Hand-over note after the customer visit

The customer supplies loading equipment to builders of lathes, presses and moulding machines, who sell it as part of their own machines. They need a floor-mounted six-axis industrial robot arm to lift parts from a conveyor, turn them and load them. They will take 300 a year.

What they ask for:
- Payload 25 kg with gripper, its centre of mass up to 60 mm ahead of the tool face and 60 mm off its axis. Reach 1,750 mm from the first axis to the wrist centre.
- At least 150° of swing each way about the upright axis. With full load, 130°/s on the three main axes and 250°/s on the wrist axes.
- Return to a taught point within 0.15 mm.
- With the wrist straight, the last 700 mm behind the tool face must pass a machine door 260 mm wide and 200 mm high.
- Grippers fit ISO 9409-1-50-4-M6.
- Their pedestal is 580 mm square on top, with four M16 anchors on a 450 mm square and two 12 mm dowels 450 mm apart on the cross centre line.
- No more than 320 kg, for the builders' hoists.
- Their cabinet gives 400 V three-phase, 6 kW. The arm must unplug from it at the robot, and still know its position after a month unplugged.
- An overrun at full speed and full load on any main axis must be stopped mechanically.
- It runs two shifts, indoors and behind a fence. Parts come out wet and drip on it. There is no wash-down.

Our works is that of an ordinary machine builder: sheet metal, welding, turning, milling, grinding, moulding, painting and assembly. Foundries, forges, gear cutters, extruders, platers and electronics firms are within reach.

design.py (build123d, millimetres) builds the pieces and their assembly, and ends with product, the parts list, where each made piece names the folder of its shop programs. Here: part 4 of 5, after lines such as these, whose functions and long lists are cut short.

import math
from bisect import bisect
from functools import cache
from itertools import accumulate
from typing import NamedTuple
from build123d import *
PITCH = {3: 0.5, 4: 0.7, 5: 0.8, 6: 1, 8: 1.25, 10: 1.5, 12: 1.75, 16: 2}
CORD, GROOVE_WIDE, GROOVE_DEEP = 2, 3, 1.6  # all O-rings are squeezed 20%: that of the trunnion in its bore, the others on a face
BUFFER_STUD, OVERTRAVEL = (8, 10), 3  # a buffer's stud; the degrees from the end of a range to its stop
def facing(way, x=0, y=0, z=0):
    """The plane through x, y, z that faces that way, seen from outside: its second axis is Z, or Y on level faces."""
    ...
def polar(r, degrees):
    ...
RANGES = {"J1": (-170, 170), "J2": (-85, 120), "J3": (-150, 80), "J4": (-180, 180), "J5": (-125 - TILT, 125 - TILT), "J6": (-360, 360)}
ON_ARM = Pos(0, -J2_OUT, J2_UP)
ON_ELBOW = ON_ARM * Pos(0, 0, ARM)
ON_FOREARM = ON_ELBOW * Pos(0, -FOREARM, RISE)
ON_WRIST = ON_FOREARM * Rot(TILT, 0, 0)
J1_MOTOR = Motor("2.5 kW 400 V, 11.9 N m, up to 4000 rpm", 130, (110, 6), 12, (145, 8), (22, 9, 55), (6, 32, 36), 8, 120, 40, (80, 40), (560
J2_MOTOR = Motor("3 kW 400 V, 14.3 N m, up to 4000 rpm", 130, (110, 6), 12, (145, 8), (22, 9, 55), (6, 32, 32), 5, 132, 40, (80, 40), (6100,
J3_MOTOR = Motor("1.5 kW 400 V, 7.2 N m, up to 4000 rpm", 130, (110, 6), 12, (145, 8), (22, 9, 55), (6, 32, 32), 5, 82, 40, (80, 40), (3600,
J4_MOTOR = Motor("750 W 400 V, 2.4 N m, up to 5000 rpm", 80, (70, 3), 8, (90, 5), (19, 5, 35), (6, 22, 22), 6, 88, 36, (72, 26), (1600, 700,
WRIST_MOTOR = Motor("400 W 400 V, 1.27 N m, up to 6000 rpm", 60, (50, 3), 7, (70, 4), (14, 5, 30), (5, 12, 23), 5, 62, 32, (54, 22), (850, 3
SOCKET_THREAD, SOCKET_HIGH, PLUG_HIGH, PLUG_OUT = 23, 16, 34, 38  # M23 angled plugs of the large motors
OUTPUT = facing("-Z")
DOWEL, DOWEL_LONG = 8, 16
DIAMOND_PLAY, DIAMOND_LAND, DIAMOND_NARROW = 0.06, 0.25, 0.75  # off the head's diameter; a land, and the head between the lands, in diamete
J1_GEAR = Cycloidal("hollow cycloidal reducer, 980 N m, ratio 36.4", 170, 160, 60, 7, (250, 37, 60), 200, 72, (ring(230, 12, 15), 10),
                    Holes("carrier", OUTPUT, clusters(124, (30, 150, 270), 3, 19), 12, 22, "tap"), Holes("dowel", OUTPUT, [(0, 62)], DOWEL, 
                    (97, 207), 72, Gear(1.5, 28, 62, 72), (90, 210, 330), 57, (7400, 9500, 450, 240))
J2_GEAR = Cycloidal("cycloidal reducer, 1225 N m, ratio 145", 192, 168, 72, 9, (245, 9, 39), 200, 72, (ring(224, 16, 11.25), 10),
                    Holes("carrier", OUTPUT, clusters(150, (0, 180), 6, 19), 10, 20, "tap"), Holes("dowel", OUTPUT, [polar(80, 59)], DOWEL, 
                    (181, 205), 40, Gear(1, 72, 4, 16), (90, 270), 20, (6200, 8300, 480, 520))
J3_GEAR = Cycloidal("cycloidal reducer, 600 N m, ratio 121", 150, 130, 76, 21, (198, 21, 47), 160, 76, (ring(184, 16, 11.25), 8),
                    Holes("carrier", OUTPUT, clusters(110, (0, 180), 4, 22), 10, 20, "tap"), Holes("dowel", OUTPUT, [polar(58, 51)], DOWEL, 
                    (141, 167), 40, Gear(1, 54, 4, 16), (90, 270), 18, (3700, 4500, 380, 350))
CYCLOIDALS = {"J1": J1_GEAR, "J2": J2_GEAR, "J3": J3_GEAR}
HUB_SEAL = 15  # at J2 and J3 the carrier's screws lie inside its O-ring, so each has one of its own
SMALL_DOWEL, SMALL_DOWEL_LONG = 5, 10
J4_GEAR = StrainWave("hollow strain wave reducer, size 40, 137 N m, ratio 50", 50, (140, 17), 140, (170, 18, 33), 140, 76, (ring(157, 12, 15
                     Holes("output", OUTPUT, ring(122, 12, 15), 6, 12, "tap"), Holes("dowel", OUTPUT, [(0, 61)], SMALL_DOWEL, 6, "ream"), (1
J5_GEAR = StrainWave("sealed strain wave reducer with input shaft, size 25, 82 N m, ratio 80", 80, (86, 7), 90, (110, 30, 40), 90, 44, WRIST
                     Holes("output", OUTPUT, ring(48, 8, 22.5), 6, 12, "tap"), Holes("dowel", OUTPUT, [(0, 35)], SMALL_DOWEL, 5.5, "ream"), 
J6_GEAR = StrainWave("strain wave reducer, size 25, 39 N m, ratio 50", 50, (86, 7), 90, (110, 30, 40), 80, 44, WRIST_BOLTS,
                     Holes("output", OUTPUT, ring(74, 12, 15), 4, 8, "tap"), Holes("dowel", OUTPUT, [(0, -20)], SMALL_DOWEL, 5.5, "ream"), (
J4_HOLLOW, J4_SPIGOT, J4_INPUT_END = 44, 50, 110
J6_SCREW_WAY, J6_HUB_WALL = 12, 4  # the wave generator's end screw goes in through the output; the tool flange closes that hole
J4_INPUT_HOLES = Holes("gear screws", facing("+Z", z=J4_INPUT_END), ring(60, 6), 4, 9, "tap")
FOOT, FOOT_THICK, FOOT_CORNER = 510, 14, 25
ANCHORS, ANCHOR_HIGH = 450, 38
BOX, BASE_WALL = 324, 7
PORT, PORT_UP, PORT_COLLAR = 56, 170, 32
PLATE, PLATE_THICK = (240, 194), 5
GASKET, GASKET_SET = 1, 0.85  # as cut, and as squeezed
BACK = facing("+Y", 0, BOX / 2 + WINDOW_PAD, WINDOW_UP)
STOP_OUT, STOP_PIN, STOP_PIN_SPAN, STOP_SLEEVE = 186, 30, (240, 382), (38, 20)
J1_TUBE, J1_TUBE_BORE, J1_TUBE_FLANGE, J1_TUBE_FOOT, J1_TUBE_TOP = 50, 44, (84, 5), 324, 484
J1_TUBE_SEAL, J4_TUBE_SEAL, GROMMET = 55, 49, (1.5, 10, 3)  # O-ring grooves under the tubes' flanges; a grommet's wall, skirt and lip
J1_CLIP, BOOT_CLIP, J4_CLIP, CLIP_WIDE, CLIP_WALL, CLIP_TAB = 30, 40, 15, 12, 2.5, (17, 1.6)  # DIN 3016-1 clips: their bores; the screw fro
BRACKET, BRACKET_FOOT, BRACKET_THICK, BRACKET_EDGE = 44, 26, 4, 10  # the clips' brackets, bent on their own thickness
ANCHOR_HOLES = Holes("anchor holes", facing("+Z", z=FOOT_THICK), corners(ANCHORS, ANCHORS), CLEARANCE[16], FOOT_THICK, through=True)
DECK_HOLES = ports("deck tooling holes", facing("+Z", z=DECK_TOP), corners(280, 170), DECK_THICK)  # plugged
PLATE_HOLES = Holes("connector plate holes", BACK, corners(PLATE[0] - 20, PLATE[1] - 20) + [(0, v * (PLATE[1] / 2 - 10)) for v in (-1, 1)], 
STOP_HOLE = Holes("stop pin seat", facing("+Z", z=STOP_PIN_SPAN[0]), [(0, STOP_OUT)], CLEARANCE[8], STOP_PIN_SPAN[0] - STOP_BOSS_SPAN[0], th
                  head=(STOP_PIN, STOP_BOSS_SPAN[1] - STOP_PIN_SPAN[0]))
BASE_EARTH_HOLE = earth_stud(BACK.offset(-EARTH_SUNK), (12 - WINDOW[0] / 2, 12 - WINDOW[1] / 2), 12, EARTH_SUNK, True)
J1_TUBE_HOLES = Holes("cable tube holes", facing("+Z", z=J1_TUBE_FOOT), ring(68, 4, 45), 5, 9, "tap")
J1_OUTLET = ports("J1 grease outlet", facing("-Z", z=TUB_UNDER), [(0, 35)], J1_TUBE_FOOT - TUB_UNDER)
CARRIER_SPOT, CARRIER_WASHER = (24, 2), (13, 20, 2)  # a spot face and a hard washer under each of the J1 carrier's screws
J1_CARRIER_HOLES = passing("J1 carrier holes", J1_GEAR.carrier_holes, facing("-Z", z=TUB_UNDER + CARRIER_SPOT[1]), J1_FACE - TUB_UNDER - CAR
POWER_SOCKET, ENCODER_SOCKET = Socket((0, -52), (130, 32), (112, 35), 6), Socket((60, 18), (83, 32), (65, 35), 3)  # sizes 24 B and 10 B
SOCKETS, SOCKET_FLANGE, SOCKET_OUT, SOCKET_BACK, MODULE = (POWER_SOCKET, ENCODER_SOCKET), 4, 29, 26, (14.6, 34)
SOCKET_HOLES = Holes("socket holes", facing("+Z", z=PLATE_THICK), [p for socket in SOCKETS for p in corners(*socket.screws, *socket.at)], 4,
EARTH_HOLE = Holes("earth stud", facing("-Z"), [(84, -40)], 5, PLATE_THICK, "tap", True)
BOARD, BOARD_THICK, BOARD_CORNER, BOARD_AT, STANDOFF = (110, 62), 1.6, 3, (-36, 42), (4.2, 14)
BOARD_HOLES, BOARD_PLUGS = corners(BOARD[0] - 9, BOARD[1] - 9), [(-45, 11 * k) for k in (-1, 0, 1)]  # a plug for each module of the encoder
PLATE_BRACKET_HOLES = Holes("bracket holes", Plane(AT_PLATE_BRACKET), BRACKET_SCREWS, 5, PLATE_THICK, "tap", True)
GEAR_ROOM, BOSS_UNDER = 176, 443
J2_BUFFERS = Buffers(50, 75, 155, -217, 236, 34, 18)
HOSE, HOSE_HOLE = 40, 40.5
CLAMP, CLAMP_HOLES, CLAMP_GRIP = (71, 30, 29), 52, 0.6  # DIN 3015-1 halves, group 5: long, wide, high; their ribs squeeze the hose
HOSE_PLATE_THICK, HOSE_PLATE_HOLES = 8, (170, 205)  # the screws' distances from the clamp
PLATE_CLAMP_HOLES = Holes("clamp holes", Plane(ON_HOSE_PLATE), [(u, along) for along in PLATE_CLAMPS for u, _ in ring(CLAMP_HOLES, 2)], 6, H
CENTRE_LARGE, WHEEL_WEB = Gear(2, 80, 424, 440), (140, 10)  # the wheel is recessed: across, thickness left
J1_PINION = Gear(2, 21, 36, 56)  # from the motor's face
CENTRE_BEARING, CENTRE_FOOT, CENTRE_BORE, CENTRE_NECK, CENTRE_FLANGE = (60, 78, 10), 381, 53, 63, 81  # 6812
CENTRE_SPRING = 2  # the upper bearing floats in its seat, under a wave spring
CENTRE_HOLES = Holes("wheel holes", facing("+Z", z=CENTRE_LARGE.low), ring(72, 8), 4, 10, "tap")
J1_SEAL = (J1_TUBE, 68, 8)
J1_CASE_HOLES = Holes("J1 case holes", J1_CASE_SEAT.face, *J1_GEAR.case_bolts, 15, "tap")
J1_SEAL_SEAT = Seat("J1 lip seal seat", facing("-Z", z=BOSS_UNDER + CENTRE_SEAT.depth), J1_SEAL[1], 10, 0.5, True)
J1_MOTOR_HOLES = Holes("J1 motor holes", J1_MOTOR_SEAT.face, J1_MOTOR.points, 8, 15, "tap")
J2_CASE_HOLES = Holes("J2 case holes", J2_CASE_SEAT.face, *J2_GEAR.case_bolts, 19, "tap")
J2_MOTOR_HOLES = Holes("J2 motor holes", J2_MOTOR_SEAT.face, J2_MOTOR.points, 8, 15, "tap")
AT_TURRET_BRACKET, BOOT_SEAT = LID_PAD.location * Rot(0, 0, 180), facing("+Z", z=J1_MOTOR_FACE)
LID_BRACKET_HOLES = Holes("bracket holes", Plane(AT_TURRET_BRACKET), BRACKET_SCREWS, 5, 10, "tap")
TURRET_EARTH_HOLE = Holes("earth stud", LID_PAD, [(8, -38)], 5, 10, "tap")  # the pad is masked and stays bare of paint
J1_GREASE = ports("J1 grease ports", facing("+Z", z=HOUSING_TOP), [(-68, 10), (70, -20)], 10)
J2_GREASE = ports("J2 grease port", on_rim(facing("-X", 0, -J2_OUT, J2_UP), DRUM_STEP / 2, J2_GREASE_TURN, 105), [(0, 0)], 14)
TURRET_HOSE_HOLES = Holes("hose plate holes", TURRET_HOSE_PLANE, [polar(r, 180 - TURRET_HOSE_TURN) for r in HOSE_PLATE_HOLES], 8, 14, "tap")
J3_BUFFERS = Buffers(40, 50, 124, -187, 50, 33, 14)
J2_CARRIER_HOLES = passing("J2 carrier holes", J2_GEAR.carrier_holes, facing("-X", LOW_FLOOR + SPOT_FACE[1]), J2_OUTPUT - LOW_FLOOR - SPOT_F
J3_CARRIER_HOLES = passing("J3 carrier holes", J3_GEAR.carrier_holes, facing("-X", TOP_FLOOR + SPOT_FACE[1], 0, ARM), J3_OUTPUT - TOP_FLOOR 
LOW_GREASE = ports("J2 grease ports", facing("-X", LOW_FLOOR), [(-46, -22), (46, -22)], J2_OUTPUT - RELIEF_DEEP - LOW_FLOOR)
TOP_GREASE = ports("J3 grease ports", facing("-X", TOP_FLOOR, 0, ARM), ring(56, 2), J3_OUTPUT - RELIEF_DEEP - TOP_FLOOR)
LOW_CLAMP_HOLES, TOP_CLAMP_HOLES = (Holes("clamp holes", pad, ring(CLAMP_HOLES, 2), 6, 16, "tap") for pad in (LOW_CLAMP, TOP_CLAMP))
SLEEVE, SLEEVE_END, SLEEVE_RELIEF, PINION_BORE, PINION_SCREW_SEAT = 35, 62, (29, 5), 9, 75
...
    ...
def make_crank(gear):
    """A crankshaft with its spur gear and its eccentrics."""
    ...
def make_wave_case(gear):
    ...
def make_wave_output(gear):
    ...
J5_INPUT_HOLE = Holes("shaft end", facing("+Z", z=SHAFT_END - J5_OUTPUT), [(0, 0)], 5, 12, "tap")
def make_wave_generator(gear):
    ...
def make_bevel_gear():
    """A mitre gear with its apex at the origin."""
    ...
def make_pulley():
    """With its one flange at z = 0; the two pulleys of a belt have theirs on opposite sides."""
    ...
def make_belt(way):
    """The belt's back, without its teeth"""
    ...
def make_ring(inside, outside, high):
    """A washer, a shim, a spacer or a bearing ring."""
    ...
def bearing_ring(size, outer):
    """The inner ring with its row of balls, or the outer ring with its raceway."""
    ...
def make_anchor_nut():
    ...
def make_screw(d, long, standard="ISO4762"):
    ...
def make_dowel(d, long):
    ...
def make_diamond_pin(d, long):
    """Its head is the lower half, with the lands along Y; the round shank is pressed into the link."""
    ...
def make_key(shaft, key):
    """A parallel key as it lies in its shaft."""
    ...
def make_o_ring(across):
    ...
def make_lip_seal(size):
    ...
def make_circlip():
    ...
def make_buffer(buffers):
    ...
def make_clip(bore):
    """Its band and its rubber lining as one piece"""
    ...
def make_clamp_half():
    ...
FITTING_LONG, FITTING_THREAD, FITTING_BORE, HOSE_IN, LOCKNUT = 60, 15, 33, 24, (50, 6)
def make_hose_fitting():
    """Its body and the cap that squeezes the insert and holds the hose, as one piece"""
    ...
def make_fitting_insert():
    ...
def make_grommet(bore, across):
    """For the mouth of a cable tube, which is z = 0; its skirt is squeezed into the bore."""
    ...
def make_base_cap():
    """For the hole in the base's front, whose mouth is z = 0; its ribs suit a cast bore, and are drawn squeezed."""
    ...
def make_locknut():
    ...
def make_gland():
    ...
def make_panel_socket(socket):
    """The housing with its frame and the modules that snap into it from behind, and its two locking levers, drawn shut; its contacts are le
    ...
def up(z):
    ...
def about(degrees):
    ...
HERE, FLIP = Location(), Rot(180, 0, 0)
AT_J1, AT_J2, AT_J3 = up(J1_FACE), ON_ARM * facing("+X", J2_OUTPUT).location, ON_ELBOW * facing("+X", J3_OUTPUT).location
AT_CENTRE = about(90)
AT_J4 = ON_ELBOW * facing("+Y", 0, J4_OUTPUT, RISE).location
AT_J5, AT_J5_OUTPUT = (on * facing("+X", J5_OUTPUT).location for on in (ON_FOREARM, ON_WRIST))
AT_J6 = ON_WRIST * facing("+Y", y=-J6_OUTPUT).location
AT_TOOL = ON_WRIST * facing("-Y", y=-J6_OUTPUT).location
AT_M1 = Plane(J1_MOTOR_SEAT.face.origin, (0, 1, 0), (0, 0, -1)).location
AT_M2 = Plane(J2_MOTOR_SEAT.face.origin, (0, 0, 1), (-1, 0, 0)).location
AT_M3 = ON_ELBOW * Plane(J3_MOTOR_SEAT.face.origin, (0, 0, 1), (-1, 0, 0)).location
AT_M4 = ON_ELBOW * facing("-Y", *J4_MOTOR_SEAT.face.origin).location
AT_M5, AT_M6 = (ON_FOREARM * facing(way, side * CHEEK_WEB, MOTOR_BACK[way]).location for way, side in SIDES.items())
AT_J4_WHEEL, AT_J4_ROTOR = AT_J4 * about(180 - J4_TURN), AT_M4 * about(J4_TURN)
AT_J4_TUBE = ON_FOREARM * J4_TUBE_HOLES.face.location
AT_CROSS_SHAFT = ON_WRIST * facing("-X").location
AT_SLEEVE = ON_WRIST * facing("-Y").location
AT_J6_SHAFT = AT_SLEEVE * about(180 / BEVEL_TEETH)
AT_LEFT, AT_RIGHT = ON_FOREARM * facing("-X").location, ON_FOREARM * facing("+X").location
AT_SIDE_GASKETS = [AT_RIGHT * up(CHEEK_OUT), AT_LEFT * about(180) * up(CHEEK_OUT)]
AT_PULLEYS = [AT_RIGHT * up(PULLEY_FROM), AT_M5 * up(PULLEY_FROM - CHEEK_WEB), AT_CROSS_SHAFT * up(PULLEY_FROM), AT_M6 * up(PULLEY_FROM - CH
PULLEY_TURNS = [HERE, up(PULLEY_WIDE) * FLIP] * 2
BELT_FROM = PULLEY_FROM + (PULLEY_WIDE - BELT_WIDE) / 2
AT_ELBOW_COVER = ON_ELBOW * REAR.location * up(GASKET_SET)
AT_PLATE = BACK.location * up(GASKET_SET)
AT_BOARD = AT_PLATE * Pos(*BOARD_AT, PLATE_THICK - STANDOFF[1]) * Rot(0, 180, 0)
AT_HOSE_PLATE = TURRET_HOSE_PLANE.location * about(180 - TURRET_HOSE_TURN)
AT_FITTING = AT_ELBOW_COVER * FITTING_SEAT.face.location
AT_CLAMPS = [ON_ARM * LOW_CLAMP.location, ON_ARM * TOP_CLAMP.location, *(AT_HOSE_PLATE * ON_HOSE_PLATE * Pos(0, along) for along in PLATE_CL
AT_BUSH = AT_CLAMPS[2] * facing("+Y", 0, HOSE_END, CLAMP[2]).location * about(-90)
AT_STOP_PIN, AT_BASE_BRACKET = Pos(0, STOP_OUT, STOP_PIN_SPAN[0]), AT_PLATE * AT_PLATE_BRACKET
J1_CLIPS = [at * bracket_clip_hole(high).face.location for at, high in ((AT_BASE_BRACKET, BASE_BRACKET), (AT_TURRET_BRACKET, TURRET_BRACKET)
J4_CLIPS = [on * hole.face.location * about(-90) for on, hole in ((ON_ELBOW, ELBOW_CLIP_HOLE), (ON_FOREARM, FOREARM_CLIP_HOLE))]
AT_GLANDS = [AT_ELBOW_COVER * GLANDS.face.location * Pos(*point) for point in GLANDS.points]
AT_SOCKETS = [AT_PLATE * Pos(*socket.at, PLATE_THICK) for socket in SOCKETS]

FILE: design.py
LARGE_PLUGS = [at * face.location * about(turn) for motor, at, turns in ((J1_MOTOR, AT_M1, (0, 0)), (J2_MOTOR, AT_M2, (0, 0)), (J3_MOTOR, AT_M3, (90, 180)))
               for face, turn in zip(motor.sockets, turns)]
FLAT_PLUGS = [at * face.location * about(turn) for motor, at, turn in ((J4_MOTOR, AT_M4, 180), (WRIST_MOTOR, AT_M5, 180), (WRIST_MOTOR, AT_M6, 0)) for face in motor.sockets]


def cranks(gear, at):
    """Each crank's place, with a gap of its gear toward the pinion."""
    return [at * Pos(*polar(gear.crank_out, turn)) * about(turn + 180 + 180 / gear.crank.teeth) for turn in gear.cranks]


def spots(at, holes, over=0):
    return [at * holes.face.location * Pos(u, v, over) for u, v in holes.points]


def clocking(at, gear, long):
    """A reducer's diamond pin, half in its output, with the lands across the radius."""
    (u, v), = gear.dowel.points
    return spots(at, gear.dowel, -long / 2)[0] * about(math.degrees(math.atan2(v, u)))


def in_groove(at, face):
    return at * face.location * up(-GROOVE_DEEP / 2)


class Screws(NamedTuple):
    """Like screws: where each head bears, their thread and length, and the standard."""
    places: list
    d: int
    long: int
    standard: str = "ISO4762"


def screws(at, holes, grip, long, standard="ISO4762"):
    return Screws(spots(at, holes, grip), holes.d, long, standard)


def together(*sets):
    return sets[0]._replace(places=[place for each in sets for place in each.places])


def flange_grip(gear):
    return gear.flange[2] - gear.flange[1]


AT_J2_BUFFERS, AT_J3_BUFFERS = ([on * holes.face.location for holes in buffers.holes()] for on, buffers in ((ON_ARM, J2_BUFFERS), (ON_ELBOW, J3_BUFFERS)))
EARTH_STUDS = [*spots(AT_PLATE, EARTH_HOLE), *spots(HERE, TURRET_EARTH_HOLE), *spots(AT_ELBOW_COVER, COVER_EARTH_HOLE), *spots(HERE, BASE_EARTH_HOLE)]
EARTH_LUG, TOOTHED_WASHER, END_WASHER = (5.3, 10, 1), (5.3, 10, 0.6), (5.5, 18, 2)
ANCHOR_WASHER, WIDE_WASHERS = (17, 30, 3), {5: (5.3, 15, 1.2), 6: (6.6, 22, 2), 8: (9, 28, 3)}
# cap screws are class 12.9, button heads 10.9; all are fitted with medium thread locker but the earth screws, which are zinc plated, go in dry, and have a toothed washer
SCREWS = {
    "J1 tube screw": screws(HERE, J1_TUBE_HOLES, J1_TUBE_FLANGE[1], 12),
    "J1 carrier screw": screws(AT_J1, J1_GEAR.carrier_holes, J1_CARRIER_HOLES.depth + CARRIER_WASHER[2], 45),
    "J1 wheel screw": screws(AT_CENTRE, CENTRE_HOLES, WHEEL_WEB[1], 18),
    "J1 case screw": screws(HERE, J1_CASE_HOLES, flange_grip(J1_GEAR), 35),
    "Stop pin screw": screws(AT_STOP_PIN, PIN_HOLE, STOP_HOLE.depth, 20),
    "J1 motor screw": screws(HERE, J1_MOTOR_HOLES, J1_MOTOR.flange, 25),
    "J1 pinion screw": screws(AT_M1, J1_MOTOR.end_hole, J1_PINION.high - J1_MOTOR.shaft[2] + WIDE_WASHERS[8][2], 20),
    "J2 case screw": screws(HERE, J2_CASE_HOLES, flange_grip(J2_GEAR) - 11, 35),
    "J2 hub screw": screws(AT_J2, J2_GEAR.carrier_holes, J2_CARRIER_HOLES.depth, 40),
    "J2 motor screw": screws(HERE, J2_MOTOR_HOLES, J2_MOTOR.flange, 25),
    "Pinion screw": together(*(screws(at, motor.end_hole, PINION_SCREW_SEAT - motor.shaft[2], 30) for at, motor in ((AT_M2, J2_MOTOR), (AT_M3, J3_MOTOR)))),
    "J3 case screw": screws(ON_ELBOW, J3_CASE_HOLES, flange_grip(J3_GEAR), 40),
    "J3 hub screw": screws(AT_J3, J3_GEAR.carrier_holes, J3_CARRIER_HOLES.depth, 45),
    "J3 motor screw": screws(ON_ELBOW, J3_MOTOR_HOLES, J3_MOTOR.flange, 30),
    "J4 case screw": screws(ON_ELBOW, J4_CASE_HOLES, flange_grip(J4_GEAR), 30),
    "J4 gear screw": screws(AT_J4_WHEEL, J4_INPUT_HOLES, J4_WHEEL.high, 20),
    "J4 motor screw": screws(ON_ELBOW, J4_MOTOR_HOLES, J4_MOTOR.flange, 16),
    "J4 pinion screw": screws(AT_J4_ROTOR, J4_MOTOR.end_hole, J4_PINION.high - J4_MOTOR.shaft[2] + WIDE_WASHERS[6][2], 16),
    "J4 tube screw": screws(ON_FOREARM, J4_TUBE_HOLES, J4_TUBE_FLANGE[1], 12),
    "Forearm screw": screws(AT_J4, J4_GEAR.output_holes, NECK_GRIP + NECK_WASHER[2], 25),
    "J5 case screw": screws(ON_FOREARM, CHEEK_RING_HOLES["+X"], flange_grip(J5_GEAR), 18),
    "J5 output screw": screws(AT_J5_OUTPUT, J5_GEAR.output_holes, J5_WALL, 20),
    "Trunnion screw": screws(ON_WRIST, TRUNNION_HOLES, TRUNNION_PASSING.depth, 16),
    "Bearing cap screw": screws(ON_FOREARM, CHEEK_RING_HOLES["-X"], BEARING_CAP_HOLES.depth, 18),
    "Sleeve screw": screws(ON_WRIST, SLEEVE_HOLES, SLEEVE_PASSING.depth, 16),
    "Bevel screw": together(*(screws(at, SHAFT_HOLES[0], SHAFT_START - BEVEL_SPAN[0] + WIDE_WASHERS[5][2], 12, "ISO7380") for at in (AT_CROSS_SHAFT, AT_J6_SHAFT))),
    "J6 case screw": screws(ON_WRIST, J6_CASE_HOLES, flange_grip(J6_GEAR), 20),
    "Generator screw": screws(AT_J6_SHAFT, SHAFT_HOLES[1], PULLEY_FROM + PULLEY_WIDE - SHAFT_END + J6_HUB_WALL, 16),
    "Flange screw": screws(AT_J6, J6_GEAR.output_holes, FLANGE_HOLES.depth, 16),
    "Wrist motor screw": together(*(screws(at, WRIST_MOTOR_HOLES, WRIST_MOTOR.flange, 12) for at in (AT_M5, AT_M6))),
    "Motor plate screw": together(*(screws(ON_FOREARM, holes, MOTOR_PLATE[2] + 1, 14) for holes in MOTOR_PLATE_HOLES.values())),
    "Pulley screw": Screws([at * up(PULLEY_WIDE + END_WASHER[2]) for at in AT_PULLEYS], 5, 12, "ISO7380"),
    "Side cover screw": together(*(screws(ON_FOREARM, holes, GASKET_SET + SIDE_COVER_HOLES.depth, 16) for holes in SIDE_HOLES.values())),
    "Elbow cover screw": screws(ON_ELBOW, COVER_HOLES, GASKET_SET + COVER_RIM, 20),
    "Hose plate screw": screws(HERE, TURRET_HOSE_HOLES, HOSE_PLATE_THICK, 20, "ISO7380"),
    "Clamp screw": together(*(screws(ON_ARM, holes, 2 * CLAMP[2], 70) for holes in (LOW_CLAMP_HOLES, TOP_CLAMP_HOLES))),
    "Plate clamp screw": screws(AT_HOSE_PLATE, PLATE_CLAMP_HOLES, 2 * CLAMP[2], 65),
    "Bracket screw": together(screws(AT_PLATE, PLATE_BRACKET_HOLES, BRACKET_THICK, 10), screws(HERE, LID_BRACKET_HOLES, BRACKET_THICK, 10)),
    "Clip screw": Screws([at * up(CLIP_TAB[1]) for at in (*J1_CLIPS, *J4_CLIPS)], 5, 10),
    "Plate screw": screws(HERE, PLATE_HOLES, GASKET_SET + PLATE_THICK, 16),
    "Socket screw": screws(AT_PLATE, SOCKET_HOLES, SOCKET_FLANGE, 8),
    "Earth screw": Screws([at * up(EARTH_LUG[2] + TOOTHED_WASHER[2]) for at in EARTH_STUDS], 5, 10),
    "Board screw": Screws([AT_BOARD * Pos(u, v, BOARD_THICK) for u, v in BOARD_HOLES], 3, 8),
    # taper plugs with sealant, which tighten in their threads; drawn parallel
    "Base grease plug": screws(HERE, J1_OUTLET, 0, 8, "DIN906"),
    "Deck plug": screws(HERE, DECK_HOLES, 0, 8, "DIN906"),
    "Turret grease plug": together(*(screws(HERE, holes, 0, 8, "DIN906") for holes in (J1_GREASE, J2_GREASE))),
    "Arm grease plug": together(*(screws(ON_ARM, holes, 0, 8, "DIN906") for holes in (LOW_GREASE, TOP_GREASE))),

    "Elbow grease plug": together(*(screws(ON_ELBOW, holes, 0, 8, "DIN906") for holes in (J4_GREASE, J3_GREASE, CONE_GREASE))),
    "Wrist grease plug": together(*(screws(ON_WRIST, holes, 0, 8, "DIN906") for holes in (*WRIST_TOOLING, WRIST_GREASE, *J6_GREASE))),
}
# each O-ring: its mean diameter, and its places
O_RINGS = {
    "J1 tube O-ring": (J1_TUBE_SEAL, [in_groove(up(J1_TUBE_FOOT), facing("-Z"))]),
    "J1 carrier O-ring": (J1_GEAR.seals[0], [in_groove(AT_J1, OUTPUT)]),
    "J1 case O-ring": (J1_GEAR.seals[1], [in_groove(AT_J1, facing("+Z", z=J1_GEAR.flange[2]))]),
    "J2 carrier O-ring": (J2_GEAR.seals[0], [in_groove(AT_J2, OUTPUT)]),
    "J2 hub O-ring": (HUB_SEAL, [in_groove(at, Plane.XY) for at in spots(AT_J2, J2_GEAR.carrier_holes)]),
    "J2 case O-ring": (J2_GEAR.seals[1], [in_groove(AT_J2, facing("+Z", z=J2_GEAR.flange[2]))]),
    "J3 carrier O-ring": (J3_GEAR.seals[0], [in_groove(AT_J3, OUTPUT)]),
    "J3 hub O-ring": (HUB_SEAL, [in_groove(at, Plane.XY) for at in spots(AT_J3, J3_GEAR.carrier_holes)]),
    "J3 case O-ring": (J3_GEAR.seals[1], [in_groove(AT_J3, facing("+Z", z=J3_GEAR.flange[2]))]),
    "J4 case O-ring": (J4_GEAR.seal[0], [in_groove(AT_J4, facing("+Z", z=J4_GEAR.seal[1]))]),
    "J4 output O-ring": (J4_GEAR.output_seal, [in_groove(AT_J4, OUTPUT)]),
    "J4 tube O-ring": (J4_TUBE_SEAL, [in_groove(AT_J4_TUBE, facing("-Z"))]),
    "J5 output O-ring": (J5_GEAR.output_seal, [in_groove(AT_J5_OUTPUT, OUTPUT)]),
    "Trunnion O-ring": (TRUNNION_PILOT - CORD, [AT_CROSS_SHAFT * up(TRUNNION_SEAL_AT)]),
    "J6 case O-ring": (J6_GEAR.seal[0], [in_groove(AT_J6, facing("+Z", z=J6_GEAR.seal[1]))]),
    "J6 output O-ring": (J6_GEAR.output_seal, [in_groove(AT_J6, OUTPUT)]),
    "Motor O-ring": (J1_MOTOR.seal, [in_groove(at, Plane.XY) for at in (AT_M1, AT_M2, AT_M3)]),
    "J4 motor O-ring": (J4_MOTOR.seal, [in_groove(AT_M4, Plane.XY)]),
}
LARGE_DOWELS = [clocking(at, gear, DOWEL_LONG) for at, gear in ((AT_J1, J1_GEAR), (AT_J2, J2_GEAR), (AT_J3, J3_GEAR))]
SMALL_DOWELS = [clocking(at, gear, SMALL_DOWEL_LONG) for at, gear in ((AT_J4, J4_GEAR), (AT_J5_OUTPUT, J5_GEAR), (AT_J6, J6_GEAR))]


def each(places, shape):
    return [place * shape for place in places]


def fitted(name):
    """The copies of a set of screws or O-rings."""
    return each(SCREWS[name].places, make_screw(*SCREWS[name][1:])) if name in SCREWS else each(O_RINGS[name][1], make_o_ring(O_RINGS[name][0]))


if __name__ == "__main__":
    shafts, wrist_motors = (AT_CROSS_SHAFT, AT_J6_SHAFT), (AT_M5, AT_M6)
    shaft_bearings = [at * up(z) for at in shafts for z in SHAFT_BEARINGS_AT]
    assembly = Compound(children=[
        HERE * make_base(),  # Base-1
        facing("-Y", 0, -BOX / 2, PORT_UP).location * make_base_cap(),  # Base cap-1
        *each(spots(HERE, ANCHOR_HOLES), make_ring(*ANCHOR_WASHER)),  # Anchor washer
        *each(spots(HERE, ANCHOR_HOLES, -FOOT_THICK), make_dowel(16, ANCHOR_HIGH)),  # Anchor bolt
        *each(spots(HERE, ANCHOR_HOLES, ANCHOR_WASHER[2]), make_anchor_nut()),  # Anchor nut
        BACK.location * make_plate_gasket(),  # Plate gasket-1
        AT_PLATE * make_connector_plate(),  # Connector plate-1
        AT_SOCKETS[0] * make_panel_socket(POWER_SOCKET),  # Power socket-1
        AT_SOCKETS[1] * make_panel_socket(ENCODER_SOCKET),  # Encoder socket-1
        *each(EARTH_STUDS, make_ring(*EARTH_LUG)),  # Earth lug
        *each([at * up(EARTH_LUG[2]) for at in EARTH_STUDS], make_ring(*TOOTHED_WASHER)),  # Earth washer
        AT_BASE_BRACKET * make_base_bracket(),  # Base bracket-1
        AT_TURRET_BRACKET * make_turret_bracket(),  # Turret bracket-1
        J1_CLIPS[0] * make_clip(J1_CLIP),  # J1 harness clip-1
        J1_CLIPS[1] * make_clip(BOOT_CLIP),  # Boot clip-1
        BOOT_SEAT.location * make_j1_boot(),  # J1 boot-1
        *each(J4_CLIPS, make_clip(J4_CLIP)),  # J4 harness clip
        *each([at * FLIP for at in spots(AT_PLATE, STANDOFF_HOLES)], make_ring(3, *STANDOFF)),  # Standoff
        AT_BOARD * make_battery_board(),  # Battery board-1
        up(J1_TUBE_FOOT) * make_j1_cable_tube(),  # J1 cable tube-1
        up(J1_TUBE_TOP) * make_grommet(J1_TUBE_BORE, J1_TUBE),  # J1 grommet-1
        AT_STOP_PIN * make_j1_stop_pin(),  # J1 stop pin-1
        AT_STOP_PIN * up(PIN_LONG - STOP_SLEEVE[1]) * make_ring(2 * PIN_RADIUS - 0.6, *STOP_SLEEVE),  # J1 stop sleeve-1
        *each(spots(AT_J1, J1_GEAR.carrier_holes, J1_CARRIER_HOLES.depth), make_ring(*CARRIER_WASHER)),  # J1 carrier washer
        AT_J1 * make_cycloidal_case(J1_GEAR),  # J1 reducer case-1
        AT_J1 * make_cycloidal_carrier(J1_GEAR),  # J1 reducer carrier-1
        *each([AT_J1 * up(z) for z in main_bearings(J1_GEAR)], make_main_bearing(J1_GEAR)),  # J1 main bearing
        *each(cranks(J1_GEAR, AT_J1), make_crank(J1_GEAR)),  # J1 crank
        AT_CENTRE * make_j1_centre_gear(),  # J1 centre gear-1
        AT_CENTRE * make_j1_wheel(),  # J1 wheel-1
        *each([up(CENTRE_FOOT), up(BOSS_UNDER)], bearing_ring(CENTRE_BEARING, False)),  # Centre bearing inner ring
        *each([up(CENTRE_FOOT), up(BOSS_UNDER)], bearing_ring(CENTRE_BEARING, True)),  # Centre bearing outer ring
        up(CENTRE_TOP) * make_ring(71, CENTRE_BEARING[1] - 1, CENTRE_SPRING),  # Centre wave spring-1
        J1_SEAL_SEAT.face.location * up(J1_SEAL[2] - J1_SEAL_SEAT.depth) * FLIP * make_lip_seal(J1_SEAL),  # J1 lip seal-1
        HERE * make_turret(),  # Turret-1
        AT_M1 * make_stator(J1_MOTOR),  # J1 motor stator-1
        AT_M1 * make_rotor(J1_MOTOR),  # J1 motor rotor-1
        AT_M1 * make_brake(J1_MOTOR),  # J1 brake-1
        AT_M1 * make_encoder(J1_MOTOR),  # J1 encoder-1
        AT_M1 * make_key(J1_MOTOR.shaft[0], J1_MOTOR.key),  # J1 key-1
        AT_M1 * make_j1_pinion(),  # J1 pinion-1
        AT_M1 * up(J1_PINION.high) * make_ring(*WIDE_WASHERS[8]),  # J1 pinion washer-1
        AT_J2 * make_cycloidal_case(J2_GEAR),  # J2 reducer case-1
        AT_J2 * make_cycloidal_carrier(J2_GEAR),  # J2 reducer carrier-1
        *each([AT_J2 * up(z) for z in main_bearings(J2_GEAR)], make_main_bearing(J2_GEAR)),  # J2 main bearing
        *each(cranks(J2_GEAR, AT_J2), make_crank(J2_GEAR)),  # J2 crank
        AT_M2 * make_stator(J2_MOTOR),  # J2 motor stator-1
        AT_M2 * make_rotor(J2_MOTOR),  # J2 motor rotor-1
        AT_M2 * make_brake(J2_MOTOR),  # J2 brake-1
        AT_M2 * make_encoder(J2_MOTOR),  # J2 encoder-1
        *each([AT_M2, AT_M3], make_key(J2_MOTOR.shaft[0], J2_MOTOR.key)),  # Pinion key
        AT_M2 * make_j2_pinion(),  # J2 pinion-1
        ON_ARM * make_lower_arm(),  # Lower arm-1
        *each([at * turn for at in AT_CLAMPS for turn in (HERE, up(2 * CLAMP[2]) * FLIP)], make_clamp_half()),  # Hose clamp half
        AT_HOSE_PLATE * make_hose_plate(),  # Hose plate-1
        AT_BUSH * make_hose_bush(),  # Hose bush-1
        AT_FITTING * make_hose_fitting(),  # Hose fitting-1
        AT_FITTING * make_fitting_insert(),  # Fitting insert-1
        AT_FITTING * up(-COVER_BACK) * make_locknut(),  # Fitting locknut-1
        *each(AT_J2_BUFFERS, make_buffer(J2_BUFFERS)),  # J2 buffer
        *each(AT_J3_BUFFERS, make_buffer(J3_BUFFERS)),  # J3 buffer
        AT_J3 * make_cycloidal_case(J3_GEAR),  # J3 reducer case-1
        AT_J3 * make_cycloidal_carrier(J3_GEAR),  # J3 reducer carrier-1
        *each([AT_J3 * up(z) for z in main_bearings(J3_GEAR)], make_main_bearing(J3_GEAR)),  # J3 main bearing
        *each(cranks(J3_GEAR, AT_J3), make_crank(J3_GEAR)),  # J3 crank
        AT_M3 * make_stator(J3_MOTOR),  # J3 motor stator-1
        AT_M3 * make_rotor(J3_MOTOR),  # J3 motor rotor-1
        AT_M3 * make_brake(J3_MOTOR),  # J3 brake-1
        AT_M3 * make_encoder(J3_MOTOR),  # J3 encoder-1
        AT_M3 * make_j3_pinion(),  # J3 pinion-1
        *each(LARGE_PLUGS, make_angled_plug()),  # Angled plug
        *each(LARGE_DOWELS, make_diamond_pin(DOWEL, DOWEL_LONG)),  # Large dowel
        ON_ELBOW * make_elbow_housing(),  # Elbow housing-1
        ON_ELBOW * REAR.location * make_elbow_gasket(),  # Elbow gasket-1
        AT_ELBOW_COVER * make_elbow_cover(),  # Elbow cover-1
        *each(AT_GLANDS, make_gland()),  # Gland
        AT_J4 * make_wave_case(J4_GEAR),  # J4 reducer case-1
        AT_J4 * make_wave_output(J4_GEAR),  # J4 reducer output-1
        AT_J4_WHEEL * make_wave_generator(J4_GEAR),  # J4 wave generator-1
        AT_J4_WHEEL * up(J4_INPUT_END) * make_j4_gear(),  # J4 gear-1
        AT_M4 * make_stator(J4_MOTOR),  # J4 motor stator-1
        AT_J4_ROTOR * make_rotor(J4_MOTOR),  # J4 motor rotor-1
        AT_M4 * make_brake(J4_MOTOR),  # J4 brake-1
        AT_M4 * make_encoder(J4_MOTOR),  # J4 encoder-1
        AT_J4_ROTOR * make_key(J4_MOTOR.shaft[0], J4_MOTOR.key),  # J4 key-1
        AT_J4_ROTOR * make_j4_pinion(),  # J4 pinion-1
        AT_J4_ROTOR * up(J4_PINION.high) * make_ring(*WIDE_WASHERS[6]),  # J4 pinion washer-1
        ON_ELBOW * J4_SEAL_SEAT.face.location * up(-J4_SEAL_SEAT.depth) * make_lip_seal(J4_SEAL),  # J4 lip seal-1
        AT_J4_TUBE * make_j4_cable_tube(),  # J4 cable tube-1
        AT_J4_TUBE * up(J4_TUBE_LONG) * make_grommet(J4_TUBE_BORE, J4_TUBE),  # J4 grommet-1
        ON_FOREARM * make_forearm(),  # Forearm-1
        *each(spots(AT_J4, J4_GEAR.output_holes, NECK_GRIP), make_ring(*NECK_WASHER)),  # Forearm washer
        *each(wrist_motors, make_motor_plate()),  # Motor plate
        *each([at * up(-1) for at in SCREWS["Motor plate screw"].places], make_ring(5.3, 10, 1)),  # Motor plate washer
        *each(wrist_motors, make_stator(WRIST_MOTOR)),  # Wrist motor stator
        *each(wrist_motors, make_rotor(WRIST_MOTOR)),  # Wrist motor rotor
        *each(wrist_motors, make_brake(WRIST_MOTOR)),  # Wrist brake
        *each(wrist_motors, make_encoder(WRIST_MOTOR)),  # Wrist encoder
        *each(FLAT_PLUGS, make_flat_plug()),  # Flat plug
        *each([at * up(WRIST_MOTOR.shaft[1]) for at in wrist_motors], make_pulley_spacer()),  # Pulley spacer
        *each([*(at * up(-PULLEY_FROM) for at in AT_PULLEYS), AT_J6_SHAFT], make_key(PULLEY_BORE, PULLEY_KEY)),  # Wrist key
        *each([at * turn for at, turn in zip(AT_PULLEYS, PULLEY_TURNS)], make_pulley()),  # Pulley
        *each([at * up(PULLEY_WIDE) for at in AT_PULLEYS], make_ring(*END_WASHER)),  # Pulley washer
        AT_RIGHT * up(BELT_FROM) * make_belt("+X"),  # J5 belt-1
        AT_LEFT * about(180) * up(BELT_FROM) * make_belt("-X"),  # J6 belt-1
        *each(AT_SIDE_GASKETS, make_side_gasket()),  # Side gasket
        *each([at * up(GASKET_SET) for at in AT_SIDE_GASKETS], make_side_cover()),  # Side cover
        AT_J5 * make_wave_case(J5_GEAR),  # J5 reducer case-1
        AT_J5_OUTPUT * make_wave_output(J5_GEAR),  # J5 reducer output-1
        AT_J5 * make_wave_generator(J5_GEAR),  # J5 wave generator-1
        ON_WRIST * make_wrist_housing(),  # Wrist housing-1
        AT_CROSS_SHAFT * make_wrist_trunnion(),  # Wrist trunnion-1
        AT_LEFT * up(SUPPORT_AT) * bearing_ring(SUPPORT_BEARING, False),  # Support bearing inner ring-1
        AT_LEFT * up(SUPPORT_AT) * bearing_ring(SUPPORT_BEARING, True),  # Support bearing outer ring-1
        AT_LEFT * up(CAP_SHOULDER - WAVE_SPRING) * make_ring(59, SUPPORT_BEARING[1] - 1, WAVE_SPRING),  # Wave spring-1
        AT_LEFT * make_bearing_cap(),  # Bearing cap-1
        AT_SLEEVE * make_bevel_sleeve(),  # Bevel sleeve-1
        *each(shafts, make_bevel_shaft()),  # Bevel shaft
        *each(shaft_bearings, bearing_ring(SHAFT_BEARING, False)),  # Shaft bearing inner ring
        *each(shaft_bearings, bearing_ring(SHAFT_BEARING, True)),  # Shaft bearing outer ring
        *each([at * up(BEARINGS_END) for at in shafts], make_circlip()),  # Circlip
        *each([at * up(BEARINGS_END) for at in shafts], make_ring(*RUNNER)),  # Shaft runner
        AT_CROSS_SHAFT * up(TRUNNION_END - 0.5 - WRIST_SEAL[2]) * make_lip_seal(WRIST_SEAL),  # Wrist lip seal-1
        *each([at * up(BEVEL_SPAN[1]) for at in shafts], make_ring(BEVEL_BORE + 0.1, 18, 1)),  # Bevel shim
        *each(shafts, make_key(BEVEL_BORE, BEVEL_KEY)),  # Bevel key
        *each(shafts, make_bevel_gear()),  # Bevel gear
        *each([at * up(BEVEL_SPAN[0]) * FLIP for at in shafts], make_ring(*WIDE_WASHERS[5])),  # Bevel washer
        AT_J6 * make_wave_case(J6_GEAR),  # J6 reducer case-1
        AT_J6 * make_wave_output(J6_GEAR),  # J6 reducer output-1
        AT_J6_SHAFT * up(J6_OUTPUT) * FLIP * make_wave_generator(J6_GEAR),  # J6 wave generator-1
        AT_TOOL * make_tool_flange(),  # Tool flange-1
        *each(SMALL_DOWELS, make_diamond_pin(SMALL_DOWEL, SMALL_DOWEL_LONG)),  # Small dowel
        *fitted("J1 tube screw"),  # J1 tube screw
        *fitted("J1 carrier screw"),  # J1 carrier screw
        *fitted("J1 wheel screw"),  # J1 wheel screw
        *fitted("J1 case screw"),  # J1 case screw
        *fitted("Stop pin screw"),  # Stop pin screw
        *fitted("J1 motor screw"),  # J1 motor screw
        *fitted("J1 pinion screw"),  # J1 pinion screw
        *fitted("J2 case screw"),  # J2 case screw
        *fitted("J2 hub screw"),  # J2 hub screw
        *fitted("J2 motor screw"),  # J2 motor screw
        *fitted("Pinion screw"),  # Pinion screw
        *fitted("J3 case screw"),  # J3 case screw
        *fitted("J3 hub screw"),  # J3 hub screw
        *fitted("J3 motor screw"),  # J3 motor screw
        *fitted("J4 case screw"),  # J4 case screw
        *fitted("J4 gear screw"),  # J4 gear screw
        *fitted("J4 motor screw"),  # J4 motor screw
        *fitted("J4 pinion screw"),  # J4 pinion screw
        *fitted("J4 tube screw"),  # J4 tube screw
        *fitted("Forearm screw"),  # Forearm screw
        *fitted("J5 case screw"),  # J5 case screw
        *fitted("J5 output screw"),  # J5 output screw
        *fitted("Trunnion screw"),  # Trunnion screw
        *fitted("Bearing cap screw"),  # Bearing cap screw
        *fitted("Sleeve screw"),  # Sleeve screw
        *fitted("Bevel screw"),  # Bevel screw
        *fitted("J6 case screw"),  # J6 case screw
        *fitted("Generator screw"),  # Generator screw
        *fitted("Flange screw"),  # Flange screw
        *fitted("Wrist motor screw"),  # Wrist motor screw
        *fitted("Motor plate screw"),  # Motor plate screw
        *fitted("Pulley screw"),  # Pulley screw
        *fitted("Side cover screw"),  # Side cover screw
        *fitted("Elbow cover screw"),  # Elbow cover screw
        *fitted("Hose plate screw"),  # Hose plate screw
        *fitted("Clamp screw"),  # Clamp screw
        *fitted("Plate clamp screw"),  # Plate clamp screw
        *fitted("Bracket screw"),  # Bracket screw
        *fitted("Clip screw"),  # Clip screw
        *fitted("Plate screw"),  # Plate screw
        *fitted("Socket screw"),  # Socket screw
        *fitted("Earth screw"),  # Earth screw
        *fitted("Board screw"),  # Board screw
        *fitted("Base grease plug"),  # Base grease plug
        *fitted("Deck plug"),  # Deck plug
        *fitted("Turret grease plug"),  # Turret grease plug
        *fitted("Arm grease plug"),  # Arm grease plug
        *fitted("Elbow grease plug"),  # Elbow grease plug
        *fitted("Wrist grease plug"),  # Wrist grease plug
        *fitted("J1 carrier O-ring"),  # J1 carrier O-ring
        *fitted("J1 case O-ring"),  # J1 case O-ring
        *fitted("J2 carrier O-ring"),  # J2 carrier O-ring
        *fitted("J2 case O-ring"),  # J2 case O-ring
        *fitted("J3 carrier O-ring"),  # J3 carrier O-ring
        *fitted("J3 case O-ring"),  # J3 case O-ring
        *fitted("J4 case O-ring"),  # J4 case O-ring
        *fitted("J6 case O-ring"),  # J6 case O-ring
        *fitted("J6 output O-ring"),  # J6 output O-ring
        *fitted("J1 tube O-ring"),  # J1 tube O-ring
        *fitted("J2 hub O-ring"),  # J2 hub O-ring
        *fitted("J3 hub O-ring"),  # J3 hub O-ring
        *fitted("J4 output O-ring"),  # J4 output O-ring
        *fitted("J4 tube O-ring"),  # J4 tube O-ring
        *fitted("J5 output O-ring"),  # J5 output O-ring
        *fitted("Trunnion O-ring"),  # Trunnion O-ring
        *fitted("Motor O-ring"),  # Motor O-ring
        *fitted("J4 motor O-ring"),  # J4 motor O-ring
    ])

    CREAM, BLACK, STEEL = "#dcd9c4 paint", "black paint", "steel"
    # iron castings are stress-relieved and aluminium ones treated to T6 before they are machined; gear teeth stay as hobbed and hardened, unground
    IRON, STRONG_IRON, ALLOY, GEAR_STEEL = "ductile iron", "ductile iron EN-GJS-500-14", "aluminium A356", "case-hardening steel 16MnCr5"

    def made(name, material, finish, **more):
        return {name: {"folder": name.lower().replace(" ", "_"), "material": material, "finish": finish, **more}}

    def threads(*groups):
        return {"threads": [{"male": False, "d": holes.d, "pitch": PITCH[holes.d], "from": list(holes.face.from_local_coords((u, v, 0))), "to": list(holes.face.from_local_coords((u, v, -holes.depth)))}
                            for holes in groups for u, v in holes.points]}

    def thread(male, d, pitch, face, start, end):
        return {"threads": [{"male": male, "d": d, "pitch": pitch, "from": list(face.origin + face.z_dir * start), "to": list(face.origin + face.z_dir * end)}]}

    def bought(name, sold_as, finish, material, grams, **more):
        return {name: {"bought": sold_as, "finish": finish, "material": material, "grams": grams, **more}}

    def motor_pieces(joint, motor):
        sold_as = f"AC servo motor {motor.rating}, flange {motor.size}, with shaft seal, thermal protector, 24 V brake for its rated torque and 17 bit multi-turn encoder"
        sockets = [thread(True, SOCKET_THREAD, 1, face, 3, SOCKET_HIGH) if motor.size > 100 else {} for face in motor.sockets]
        return (bought(f"{joint} motor stator", sold_as, BLACK, "aluminium", motor.grams[0]) | bought(f"{joint} motor rotor", sold_as, STEEL, STEEL, motor.grams[1], **threads(motor.end_hole))
                | bought(f"{joint} brake", sold_as, BLACK, STEEL, motor.grams[2], **sockets[0]) | bought(f"{joint} encoder", sold_as, "black plastic", "PBT-GF30", motor.grams[3], **sockets[1]))

    def cycloidal_pieces(joint, gear, finish):
        return (bought(f"{joint} reducer case", gear.rating, finish, STEEL, gear.grams[0]) | bought(f"{joint} reducer carrier", gear.rating, finish, STEEL, gear.grams[1], **threads(gear.carrier_holes))
                | bought(f"{joint} main bearing", gear.rating, STEEL, STEEL, gear.grams[2]) | bought(f"{joint} crank", gear.rating, STEEL, STEEL, gear.grams[3]))

    def wave_pieces(joint, gear, finishes, *tapped):
        return (bought(f"{joint} reducer case", gear.rating, finishes[0], STEEL, gear.grams[0]) | bought(f"{joint} reducer output", gear.rating, finishes[1], STEEL, gear.grams[1], **threads(gear.output_holes))
                | bought(f"{joint} wave generator", gear.rating, STEEL, STEEL, gear.grams[2], **(threads(*tapped) if tapped else {})))

    def key_piece(name, key):
        return bought(name, f"parallel key DIN 6885 A {key[0]} x {key[0]} x {key[1]}", STEEL, STEEL, round(key[0] ** 2 * key[1] * 0.0075))

    def pin_piece(name, d, long):
        return bought(name, f"diamond locating pin {d} x {long}, hardened and ground, press-fit shank p6, head {d - DIAMOND_PLAY:g}", STEEL, STEEL, round(d * d * long * 0.005, 1))

    PAINTED_OVER = ("J2 hub screw", "J3 hub screw", "J4 case screw", "Forearm screw", "J6 case screw")
    FITTING = "straight conduit fitting M40 x 1.5 for a conduit of 40, IP66, with strain relief and a two-hole sealing insert"
    TAPER_PLUG = bought("DIN906", "taper screw plug DIN 906 M8 x 1", "zinc steel", STEEL, 2.5, **thread(True, 8, 1, Plane.XY, 0, -8))
    pieces = {
        **made("Base", IRON, CREAM), **made("Turret", STRONG_IRON, CREAM), **made("Lower arm", STRONG_IRON, CREAM),
        **made("Elbow housing", ALLOY, CREAM), **made("Elbow cover", ALLOY, CREAM), **made("Forearm", ALLOY, CREAM), **made("Side cover", ALLOY, CREAM), **made("Wrist housing", ALLOY, CREAM),
        **made("J1 cable tube", "steel C45", "blackened steel"), **made("J4 cable tube", "steel C45", "blackened steel"), **made("Tool flange", "steel C45", "blackened steel"),
        **made("J1 centre gear", GEAR_STEEL, STEEL), **made("J1 wheel", GEAR_STEEL, STEEL), **made("J1 pinion", GEAR_STEEL, STEEL), **made("J2 pinion", GEAR_STEEL, STEEL), **made("J3 pinion", GEAR_STEEL, STEEL),
        **made("J4 pinion", GEAR_STEEL, STEEL), **made("J4 gear", GEAR_STEEL, STEEL), **made("Bevel shaft", "alloy steel 42CrMo4", STEEL),
        **made("Bevel sleeve", "steel C45", STEEL), **made("Wrist trunnion", "steel C45", "blackened steel"), **made("Bearing cap", "aluminium 6061-T6", "aluminium"),
        **made("Pulley spacer", "steel C45", "blackened steel"), **made("J1 stop pin", "structural steel S355", "zinc steel"),
        **made("Base bracket", "mild steel S235", "blackened steel"), **made("Turret bracket", "mild steel S235", "blackened steel"),
        **made("Motor plate", "mild steel S235", "zinc steel"), **made("Hose plate", "mild steel S235", CREAM), **made("Connector plate", "mild steel S235", "zinc steel"),
        **made("Plate gasket", "rubber NBR", "black rubber"), **made("Side gasket", "rubber NBR", "grey rubber"), **made("Elbow gasket", "rubber NBR", "grey rubber"),
        **made("J1 boot", "rubber NBR", "black rubber"), **made("Hose bush", "rubber NBR", "black rubber"),
        **made("Battery board", "FR4", "green plastic"),
        **motor_pieces("J1", J1_MOTOR), **motor_pieces("J2", J2_MOTOR), **motor_pieces("J3", J3_MOTOR), **motor_pieces("J4", J4_MOTOR), **motor_pieces("Wrist", WRIST_MOTOR),
        **cycloidal_pieces("J1", J1_GEAR, "blackened steel"), **cycloidal_pieces("J2", J2_GEAR, CREAM), **cycloidal_pieces("J3", J3_GEAR, CREAM),
        **wave_pieces("J4", J4_GEAR, (CREAM, "blackened steel"), J4_INPUT_HOLES), **wave_pieces("J5", J5_GEAR, (STEEL, STEEL), J5_INPUT_HOLE), **wave_pieces("J6", J6_GEAR, (CREAM, "blackened steel")),
        **key_piece("J1 key", J1_MOTOR.key), **key_piece("Pinion key", J2_MOTOR.key), **key_piece("J4 key", J4_MOTOR.key), **key_piece("Wrist key", PULLEY_KEY), **key_piece("Bevel key", BEVEL_KEY),
        **bought("Centre bearing inner ring", "ball bearing 6812, 60 x 78 x 10", STEEL, STEEL, 45), **bought("Centre bearing outer ring", "ball bearing 6812, 60 x 78 x 10", STEEL, STEEL, 60),
        **bought("Support bearing inner ring", "ball bearing 6909-2RS, 45 x 68 x 12", STEEL, STEEL, 50), **bought("Support bearing outer ring", "ball bearing 6909-2RS, 45 x 68 x 12", STEEL, STEEL, 80),
        **bought("Shaft bearing inner ring", "ball bearing 6002-2RS, 15 x 32 x 9", STEEL, STEEL, 12), **bought("Shaft bearing outer ring", "ball bearing 6002-2RS, 15 x 32 x 9", STEEL, STEEL, 18),
        **bought("Wave spring", "wave spring washer for a bearing of 68, free height 3", "spring steel", "spring steel", 4),  # pressed to half its height, and drawn as a flat ring
        **bought("Centre wave spring", "wave spring washer for a bearing of 78, free height 4", "spring steel", "spring steel", 5),  # likewise
        **bought("Shaft runner", "hardened and ground inner ring IR 15 x 20 x 12", STEEL, STEEL, 12), **bought("Wrist lip seal", "shaft seal 20 x 32 x 7 FKM", "brown rubber", "rubber FKM", 6),
        **bought("Pulley", "toothed pulley HTD 28-5M-9 with one flange, bore 14 H7 and keyway", "anodised aluminium", "aluminium", 55), **bought("Pulley washer", "wide washer ISO 7094 5", "zinc steel", STEEL, 3.6),
        **bought("Circlip", "circlip DIN 472 32 x 1.2", "blackened steel", "spring steel", 2, flexible=True),
        **bought("Bevel gear", "mitre bevel gear, module 2, 20 teeth, carburised and lapped", STEEL, STEEL, 85),
        **bought("Bevel shim", "shim DIN 988 12 x 18 x 1", STEEL, STEEL, 1), **bought("Bevel washer", "wide washer ISO 7093 5", STEEL, STEEL, 1.4),
        **bought("J4 pinion washer", "wide washer ISO 7094 6", STEEL, STEEL, 5.4), **bought("J1 pinion washer", "wide washer ISO 7094 8", STEEL, STEEL, 13),
        **bought("J1 carrier washer", "hard washer ISO 7092 12, 300 HV", "blackened steel", STEEL, 2.8), **bought("Forearm washer", "hard washer 6.4 x 14 x 2, 300 HV", CREAM, STEEL, 1.9),
        **bought("Anchor bolt", "floor anchor bolt M16", "blackened steel", STEEL, 58, **thread(True, 16, PITCH[16], Plane.XY, ANCHOR_HIGH, 0)),  # without its length in the floor
        "Anchor nut": {"bought": "ISO4032 M16", "finish": "blackened steel"}, "Anchor washer": {"bought": "ISO7089 M16", "finish": "blackened steel"}, "Motor plate washer": {"bought": "ISO7089 M5"},
        **bought("J5 belt", f"toothed belt HTD {BELTS['+X']}-5M-9", "black rubber", "rubber CR", 17), **bought("J6 belt", f"toothed belt HTD {BELTS['-X']}-5M-9", "black rubber", "rubber CR", 24),

        **bought("J1 lip seal", "shaft seal 50 x 68 x 8 FKM", "brown rubber", "rubber FKM", 22), **bought("J4 lip seal", "shaft seal 40 x 52 x 7 FKM", "brown rubber", "rubber FKM", 11),
        **{name: piece for joint, buffers, grams in (("J2", J2_BUFFERS, 215), ("J3", J3_BUFFERS, 100))
           for name, piece in bought(f"{joint} buffer", f"solid polyurethane buffer {buffers.across} x {buffers.high}, 90 Shore A, on a steel plate with stud M8 x 10", "#8a7a3a plastic", "TPU", grams,
                                     **thread(True, BUFFER_STUD[0], PITCH[BUFFER_STUD[0]], Plane.XY, 0, -BUFFER_STUD[1])).items()},
        **bought("J1 stop sleeve", "polyurethane sleeve 29.2 x 38 x 20, stretched on", "#8a7a3a plastic", "TPU", 11),
        **bought("J1 harness clip", "rubber-lined clip DIN 3016-1, 30 x 12", "black rubber", STEEL, 17), **bought("J4 harness clip", "rubber-lined clip DIN 3016-1, 15 x 12", "black rubber", STEEL, 11),
        **bought("Boot clip", "rubber-lined clip DIN 3016-1, 40 x 12", "black rubber", STEEL, 21),
        **bought("Base cap", "ribbed rubber plug for a bore of 54 to 58", "black rubber", "rubber NBR", 22),
        **bought("J1 grommet", "open tube grommet for a bore of 44", "black rubber", "rubber NBR", 5), **bought("J4 grommet", "open tube grommet for a bore of 34", "black rubber", "rubber NBR", 4),
        **bought("Hose clamp half", "pipe clamp half DIN 3015-1, group 5, 40", "black plastic", "PA6", 35),
        **bought("Hose fitting", FITTING, "black plastic", "PA6", 70, **thread(True, HOSE, 1.5, Plane.XY, 0, -FITTING_THREAD)), **bought("Fitting insert", FITTING, "black rubber", "rubber NBR", 17),
        **bought("Fitting locknut", "locknut M40 x 1.5", "black plastic", "PA6", 8, **thread(False, HOSE, 1.5, Plane.XY, 0, -LOCKNUT[1])),
        "Gland": {"bought": "GLAND M16", "finish": "black plastic"}, "Standoff": {"bought": f"STANDOFF M3x{STANDOFF[1]}"},
        **bought("Angled plug", "keyed angled plug M23 with cable clamp, 630 V 28 A", "black plastic", "zinc", 130, **thread(False, SOCKET_THREAD, 1, Plane.XY, 6, SOCKET_HIGH)),  # the encoders' have a signal insert
        **bought("Flat plug", "keyed latching servo plug, 400 V 9 A", "black plastic", "PA6", 8),
        **bought("Power socket", "keyed bulkhead socket, size 24 B, with six snap-in modules of 3 poles 830 V 40 A and 4 poles 10 A, earth, and two locking levers", "grey paint", "aluminium", 380),
        **bought("Encoder socket", "keyed EMC bulkhead socket, size 10 B, with three snap-in shielded modules of 27 poles, and two locking levers", "nickel", "aluminium", 260),
        **bought("Earth lug", "ring terminal M5", "tin", "copper", 0.5), **bought("Earth washer", "toothed lock washer DIN 6797 A 5", "zinc steel", "spring steel", 0.3),  # drawn pressed flat
        **pin_piece("Large dowel", DOWEL, DOWEL_LONG), **pin_piece("Small dowel", SMALL_DOWEL, SMALL_DOWEL_LONG),
        **{name: {"bought": f"{s.standard} M{s.d}x{s.long}", "finish": CREAM if name in PAINTED_OVER else "zinc steel" if name == "Earth screw" else "blackened steel", **TAPER_PLUG.get(s.standard, {})} for name, s in SCREWS.items()},
        **{name: {"bought": f"ORING {across - CORD:g}x{CORD}", "material": "rubber NBR"} for name, (across, _) in O_RINGS.items()},
    }

    def copies(*names):
        """'Pulley 1 2' stands for these two copies; a name alone for its only copy, or for all screws or O-rings of that set."""
        found = []
        for text in names:
            name = " ".join(word for word in text.split() if not word.isdigit())
            numbers = [word for word in text.split() if word.isdigit()] or range(1, 1 + (len(SCREWS[name].places) if name in SCREWS else len(O_RINGS[name][1]) if name in O_RINGS else 1))
            found += [f"{name}-{number}" for number in numbers]
        return found

    def numbered(name, first, last):
        return " ".join([name, *map(str, range(first, last + 1))])

    def casing(joint, number=1):
        return f"{joint} motor stator {number}", f"{joint} brake {number}", f"{joint} encoder {number}"

    def washers(name):
        """One for each screw of the set of that name."""
        return numbered(f"{name} washer", 1, len(SCREWS[f"{name} screw"].places))

    bodies = {
        "base": copies("Base"),
        "turret": copies("Turret", "J1 reducer case", "J1 main bearing 1 2", "J1 case O-ring", "J1 case screw", "J1 lip seal", "Centre bearing outer ring 2", "Centre wave spring",
                         *casing("J1"), "J1 motor screw", "J2 reducer case", "J2 main bearing 1 2", "J2 case O-ring", "J2 case screw", *casing("J2"), "J2 motor screw",
                         "Motor O-ring 1 2", "Angled plug 1 2 3 4", "Hose plate", "Hose plate screw", "Hose clamp half 5 6 7 8", "Hose bush", "Plate clamp screw", "Turret grease plug",
                         "Turret bracket", "Bracket screw 3 4", "J1 boot", "Boot clip", "Clip screw 2", "Earth lug 2", "Earth washer 2", "Earth screw 2"),
        "lower arm": copies("Lower arm", "J2 reducer carrier", "J2 carrier O-ring", "J2 hub O-ring", "J2 hub screw", "J3 reducer carrier", "J3 carrier O-ring", "J3 hub O-ring", "J3 hub screw", "Large dowel 2 3",
                            "Hose clamp half 1 2 3 4", "Clamp screw", "J2 buffer 1 2", "Arm grease plug"),
        "elbow": copies("Elbow housing", "J3 reducer case", "J3 main bearing 1 2", "J3 case O-ring", "J3 case screw", *casing("J3"), "J3 motor screw", "Motor O-ring 3", "Angled plug 5 6",
                        "J4 reducer case", "J4 case O-ring", "J4 case screw", *casing("J4"), "J4 motor screw", "J4 motor O-ring", "Flat plug 1 2", "J4 lip seal", "Elbow gasket", "Elbow cover",
                        "Elbow cover screw", "Gland 1 2", "Hose fitting", "Fitting insert", "Fitting locknut", "Earth lug 3", "Earth washer 3", "Earth screw 3",
                        "J3 buffer 1 2", "J4 harness clip 1", "Clip screw 3", "Elbow grease plug"),
        "forearm": copies("Forearm", "J4 reducer output", "J4 output O-ring", washers("Forearm"), "Forearm screw", "Small dowel 1", "J4 cable tube", "J4 tube O-ring", "J4 grommet", "J4 tube screw", *casing("Wrist"), *casing("Wrist", 2), "Flat plug 3 4 5 6",
                          "Wrist motor screw", "Motor plate 1 2", numbered("Motor plate washer", 1, 8), "Motor plate screw", "J5 belt", "J6 belt", "J5 reducer case", "J5 case screw", "Bearing cap",
                          "Bearing cap screw", "Support bearing outer ring", "Wave spring", "Side gasket 1 2", "Side cover 1 2", "Side cover screw", "J4 harness clip 2", "Clip screw 4"),
        "wrist": copies("Wrist housing", "J5 reducer output", "J5 output O-ring", "J5 output screw", "Small dowel 2", "Wrist trunnion", "Trunnion O-ring", "Trunnion screw", "Support bearing inner ring", "Bevel sleeve", "Sleeve screw",
                        "Shaft bearing outer ring 1 2 3 4", "Circlip 1 2", "Wrist lip seal", "J6 reducer case", "J6 case O-ring", "J6 case screw", "Wrist grease plug"),
        "flange": copies("Tool flange", "J6 reducer output", "J6 output O-ring", "Flange screw", "Small dowel 3"),
        **{f"{joint} crank {k}": copies(f"{joint} crank {k}") for joint, gear in CYCLOIDALS.items() for k in range(1, len(gear.cranks) + 1)},
        "J1 centre gear": copies("J1 centre gear", "J1 wheel", "J1 wheel screw", "Centre bearing inner ring 1 2"),
        "J1 rotor": copies("J1 motor rotor", "J1 key", "J1 pinion", "J1 pinion washer", "J1 pinion screw"),
        "J2 rotor": copies("J2 motor rotor", "Pinion key 1", "J2 pinion", "Pinion screw 1"),
        "J3 rotor": copies("J3 motor rotor", "Pinion key 2", "J3 pinion", "Pinion screw 2"),
        "J4 input": copies("J4 wave generator", "J4 gear", "J4 gear screw"),
        "J4 rotor": copies("J4 motor rotor", "J4 key", "J4 pinion", "J4 pinion washer", "J4 pinion screw"),
        "J5 input": copies("J5 wave generator", "Wrist key 1", "Pulley 1", "Pulley washer 1", "Pulley screw 1"),
        "J5 rotor": copies("Wrist motor rotor 1", "Pulley spacer 1", "Wrist key 2", "Pulley 2", "Pulley washer 2", "Pulley screw 2"),
        "J6 input": copies("J6 wave generator", "Generator screw", "Wrist key 5", "Bevel shaft 2", "Shaft runner 2", "Shaft bearing inner ring 3 4", "Bevel shim 2", "Bevel key 2", "Bevel gear 2", "Bevel washer 2", "Bevel screw 2"),
        "cross shaft": copies("Bevel shaft 1", "Shaft runner 1", "Shaft bearing inner ring 1 2", "Bevel shim 1", "Bevel key 1", "Bevel gear 1", "Bevel washer 1", "Bevel screw 1", "Wrist key 3", "Pulley 3", "Pulley washer 3", "Pulley screw 3"),
        "J6 rotor": copies("Wrist motor rotor 2", "Pulley spacer 2", "Wrist key 4", "Pulley 4", "Pulley washer 4", "Pulley screw 4"),
    }

    def joined(kind, *pairs):
        return [[copy, copies(onto)[0], kind] for names, onto in pairs for copy in copies(names)]

    joins = joined("press", ("Standoff 1 2 3 4", "Connector plate"), ("J1 lip seal", "Turret"), ("J4 lip seal", "Elbow housing"),
                   ("Wrist lip seal", "Wrist trunnion"), ("J1 stop sleeve", "J1 stop pin"), ("Trunnion O-ring", "Wrist trunnion"), ("Base cap", "Base"), ("J1 grommet", "J1 cable tube"), ("J4 grommet", "J4 cable tube"),
                   ("Large dowel 1", "Base"), ("Large dowel 2 3", "Lower arm"), ("Small dowel 1", "Forearm"), ("Small dowel 2", "Wrist housing"), ("Small dowel 3", "Tool flange"),
                   ("Centre bearing inner ring 1 2", "J1 centre gear"), ("Support bearing inner ring", "Wrist trunnion"),
                   ("Shaft bearing inner ring 1 2", "Bevel shaft 1"), ("Shaft bearing inner ring 3 4", "Bevel shaft 2"), ("Shaft runner 1", "Bevel shaft 1"), ("Shaft runner 2", "Bevel shaft 2"),
                   # the flat plugs are pushed in and latch; their latches are left out
                   ("Flat plug 1", "J4 brake"), ("Flat plug 2", "J4 encoder"), ("Flat plug 3", "Wrist brake 1"), ("Flat plug 4", "Wrist encoder 1"), ("Flat plug 5", "Wrist brake 2"), ("Flat plug 6", "Wrist encoder 2"))
    joins += joined("clamp", ("J1 boot", "Boot clip"), ("Hose bush", "Hose clamp half 8"))

    def way(place, along=(0, 0, 1)):
        return [round(c, 6) for c in (Rot(*place.orientation) * Pos(*along)).position]

    def back(direction):
        return [-c for c in direction]

    UP, DOWN, RIGHT, LEFT, REARWARD, FORWARD, NOSEWARD = [0, 0, 1], [0, 0, -1], [1, 0, 0], [-1, 0, 0], [0, 1, 0], [0, -1, 0], way(AT_TOOL)

    def hinge(name, on, at, axis, moves=None):
        return {"name": name, "type": "hinge", "on": on, "moves": moves or name, "at": list(at.position), "axis": axis, **({"range": list(RANGES[name])} if name in RANGES else {})}
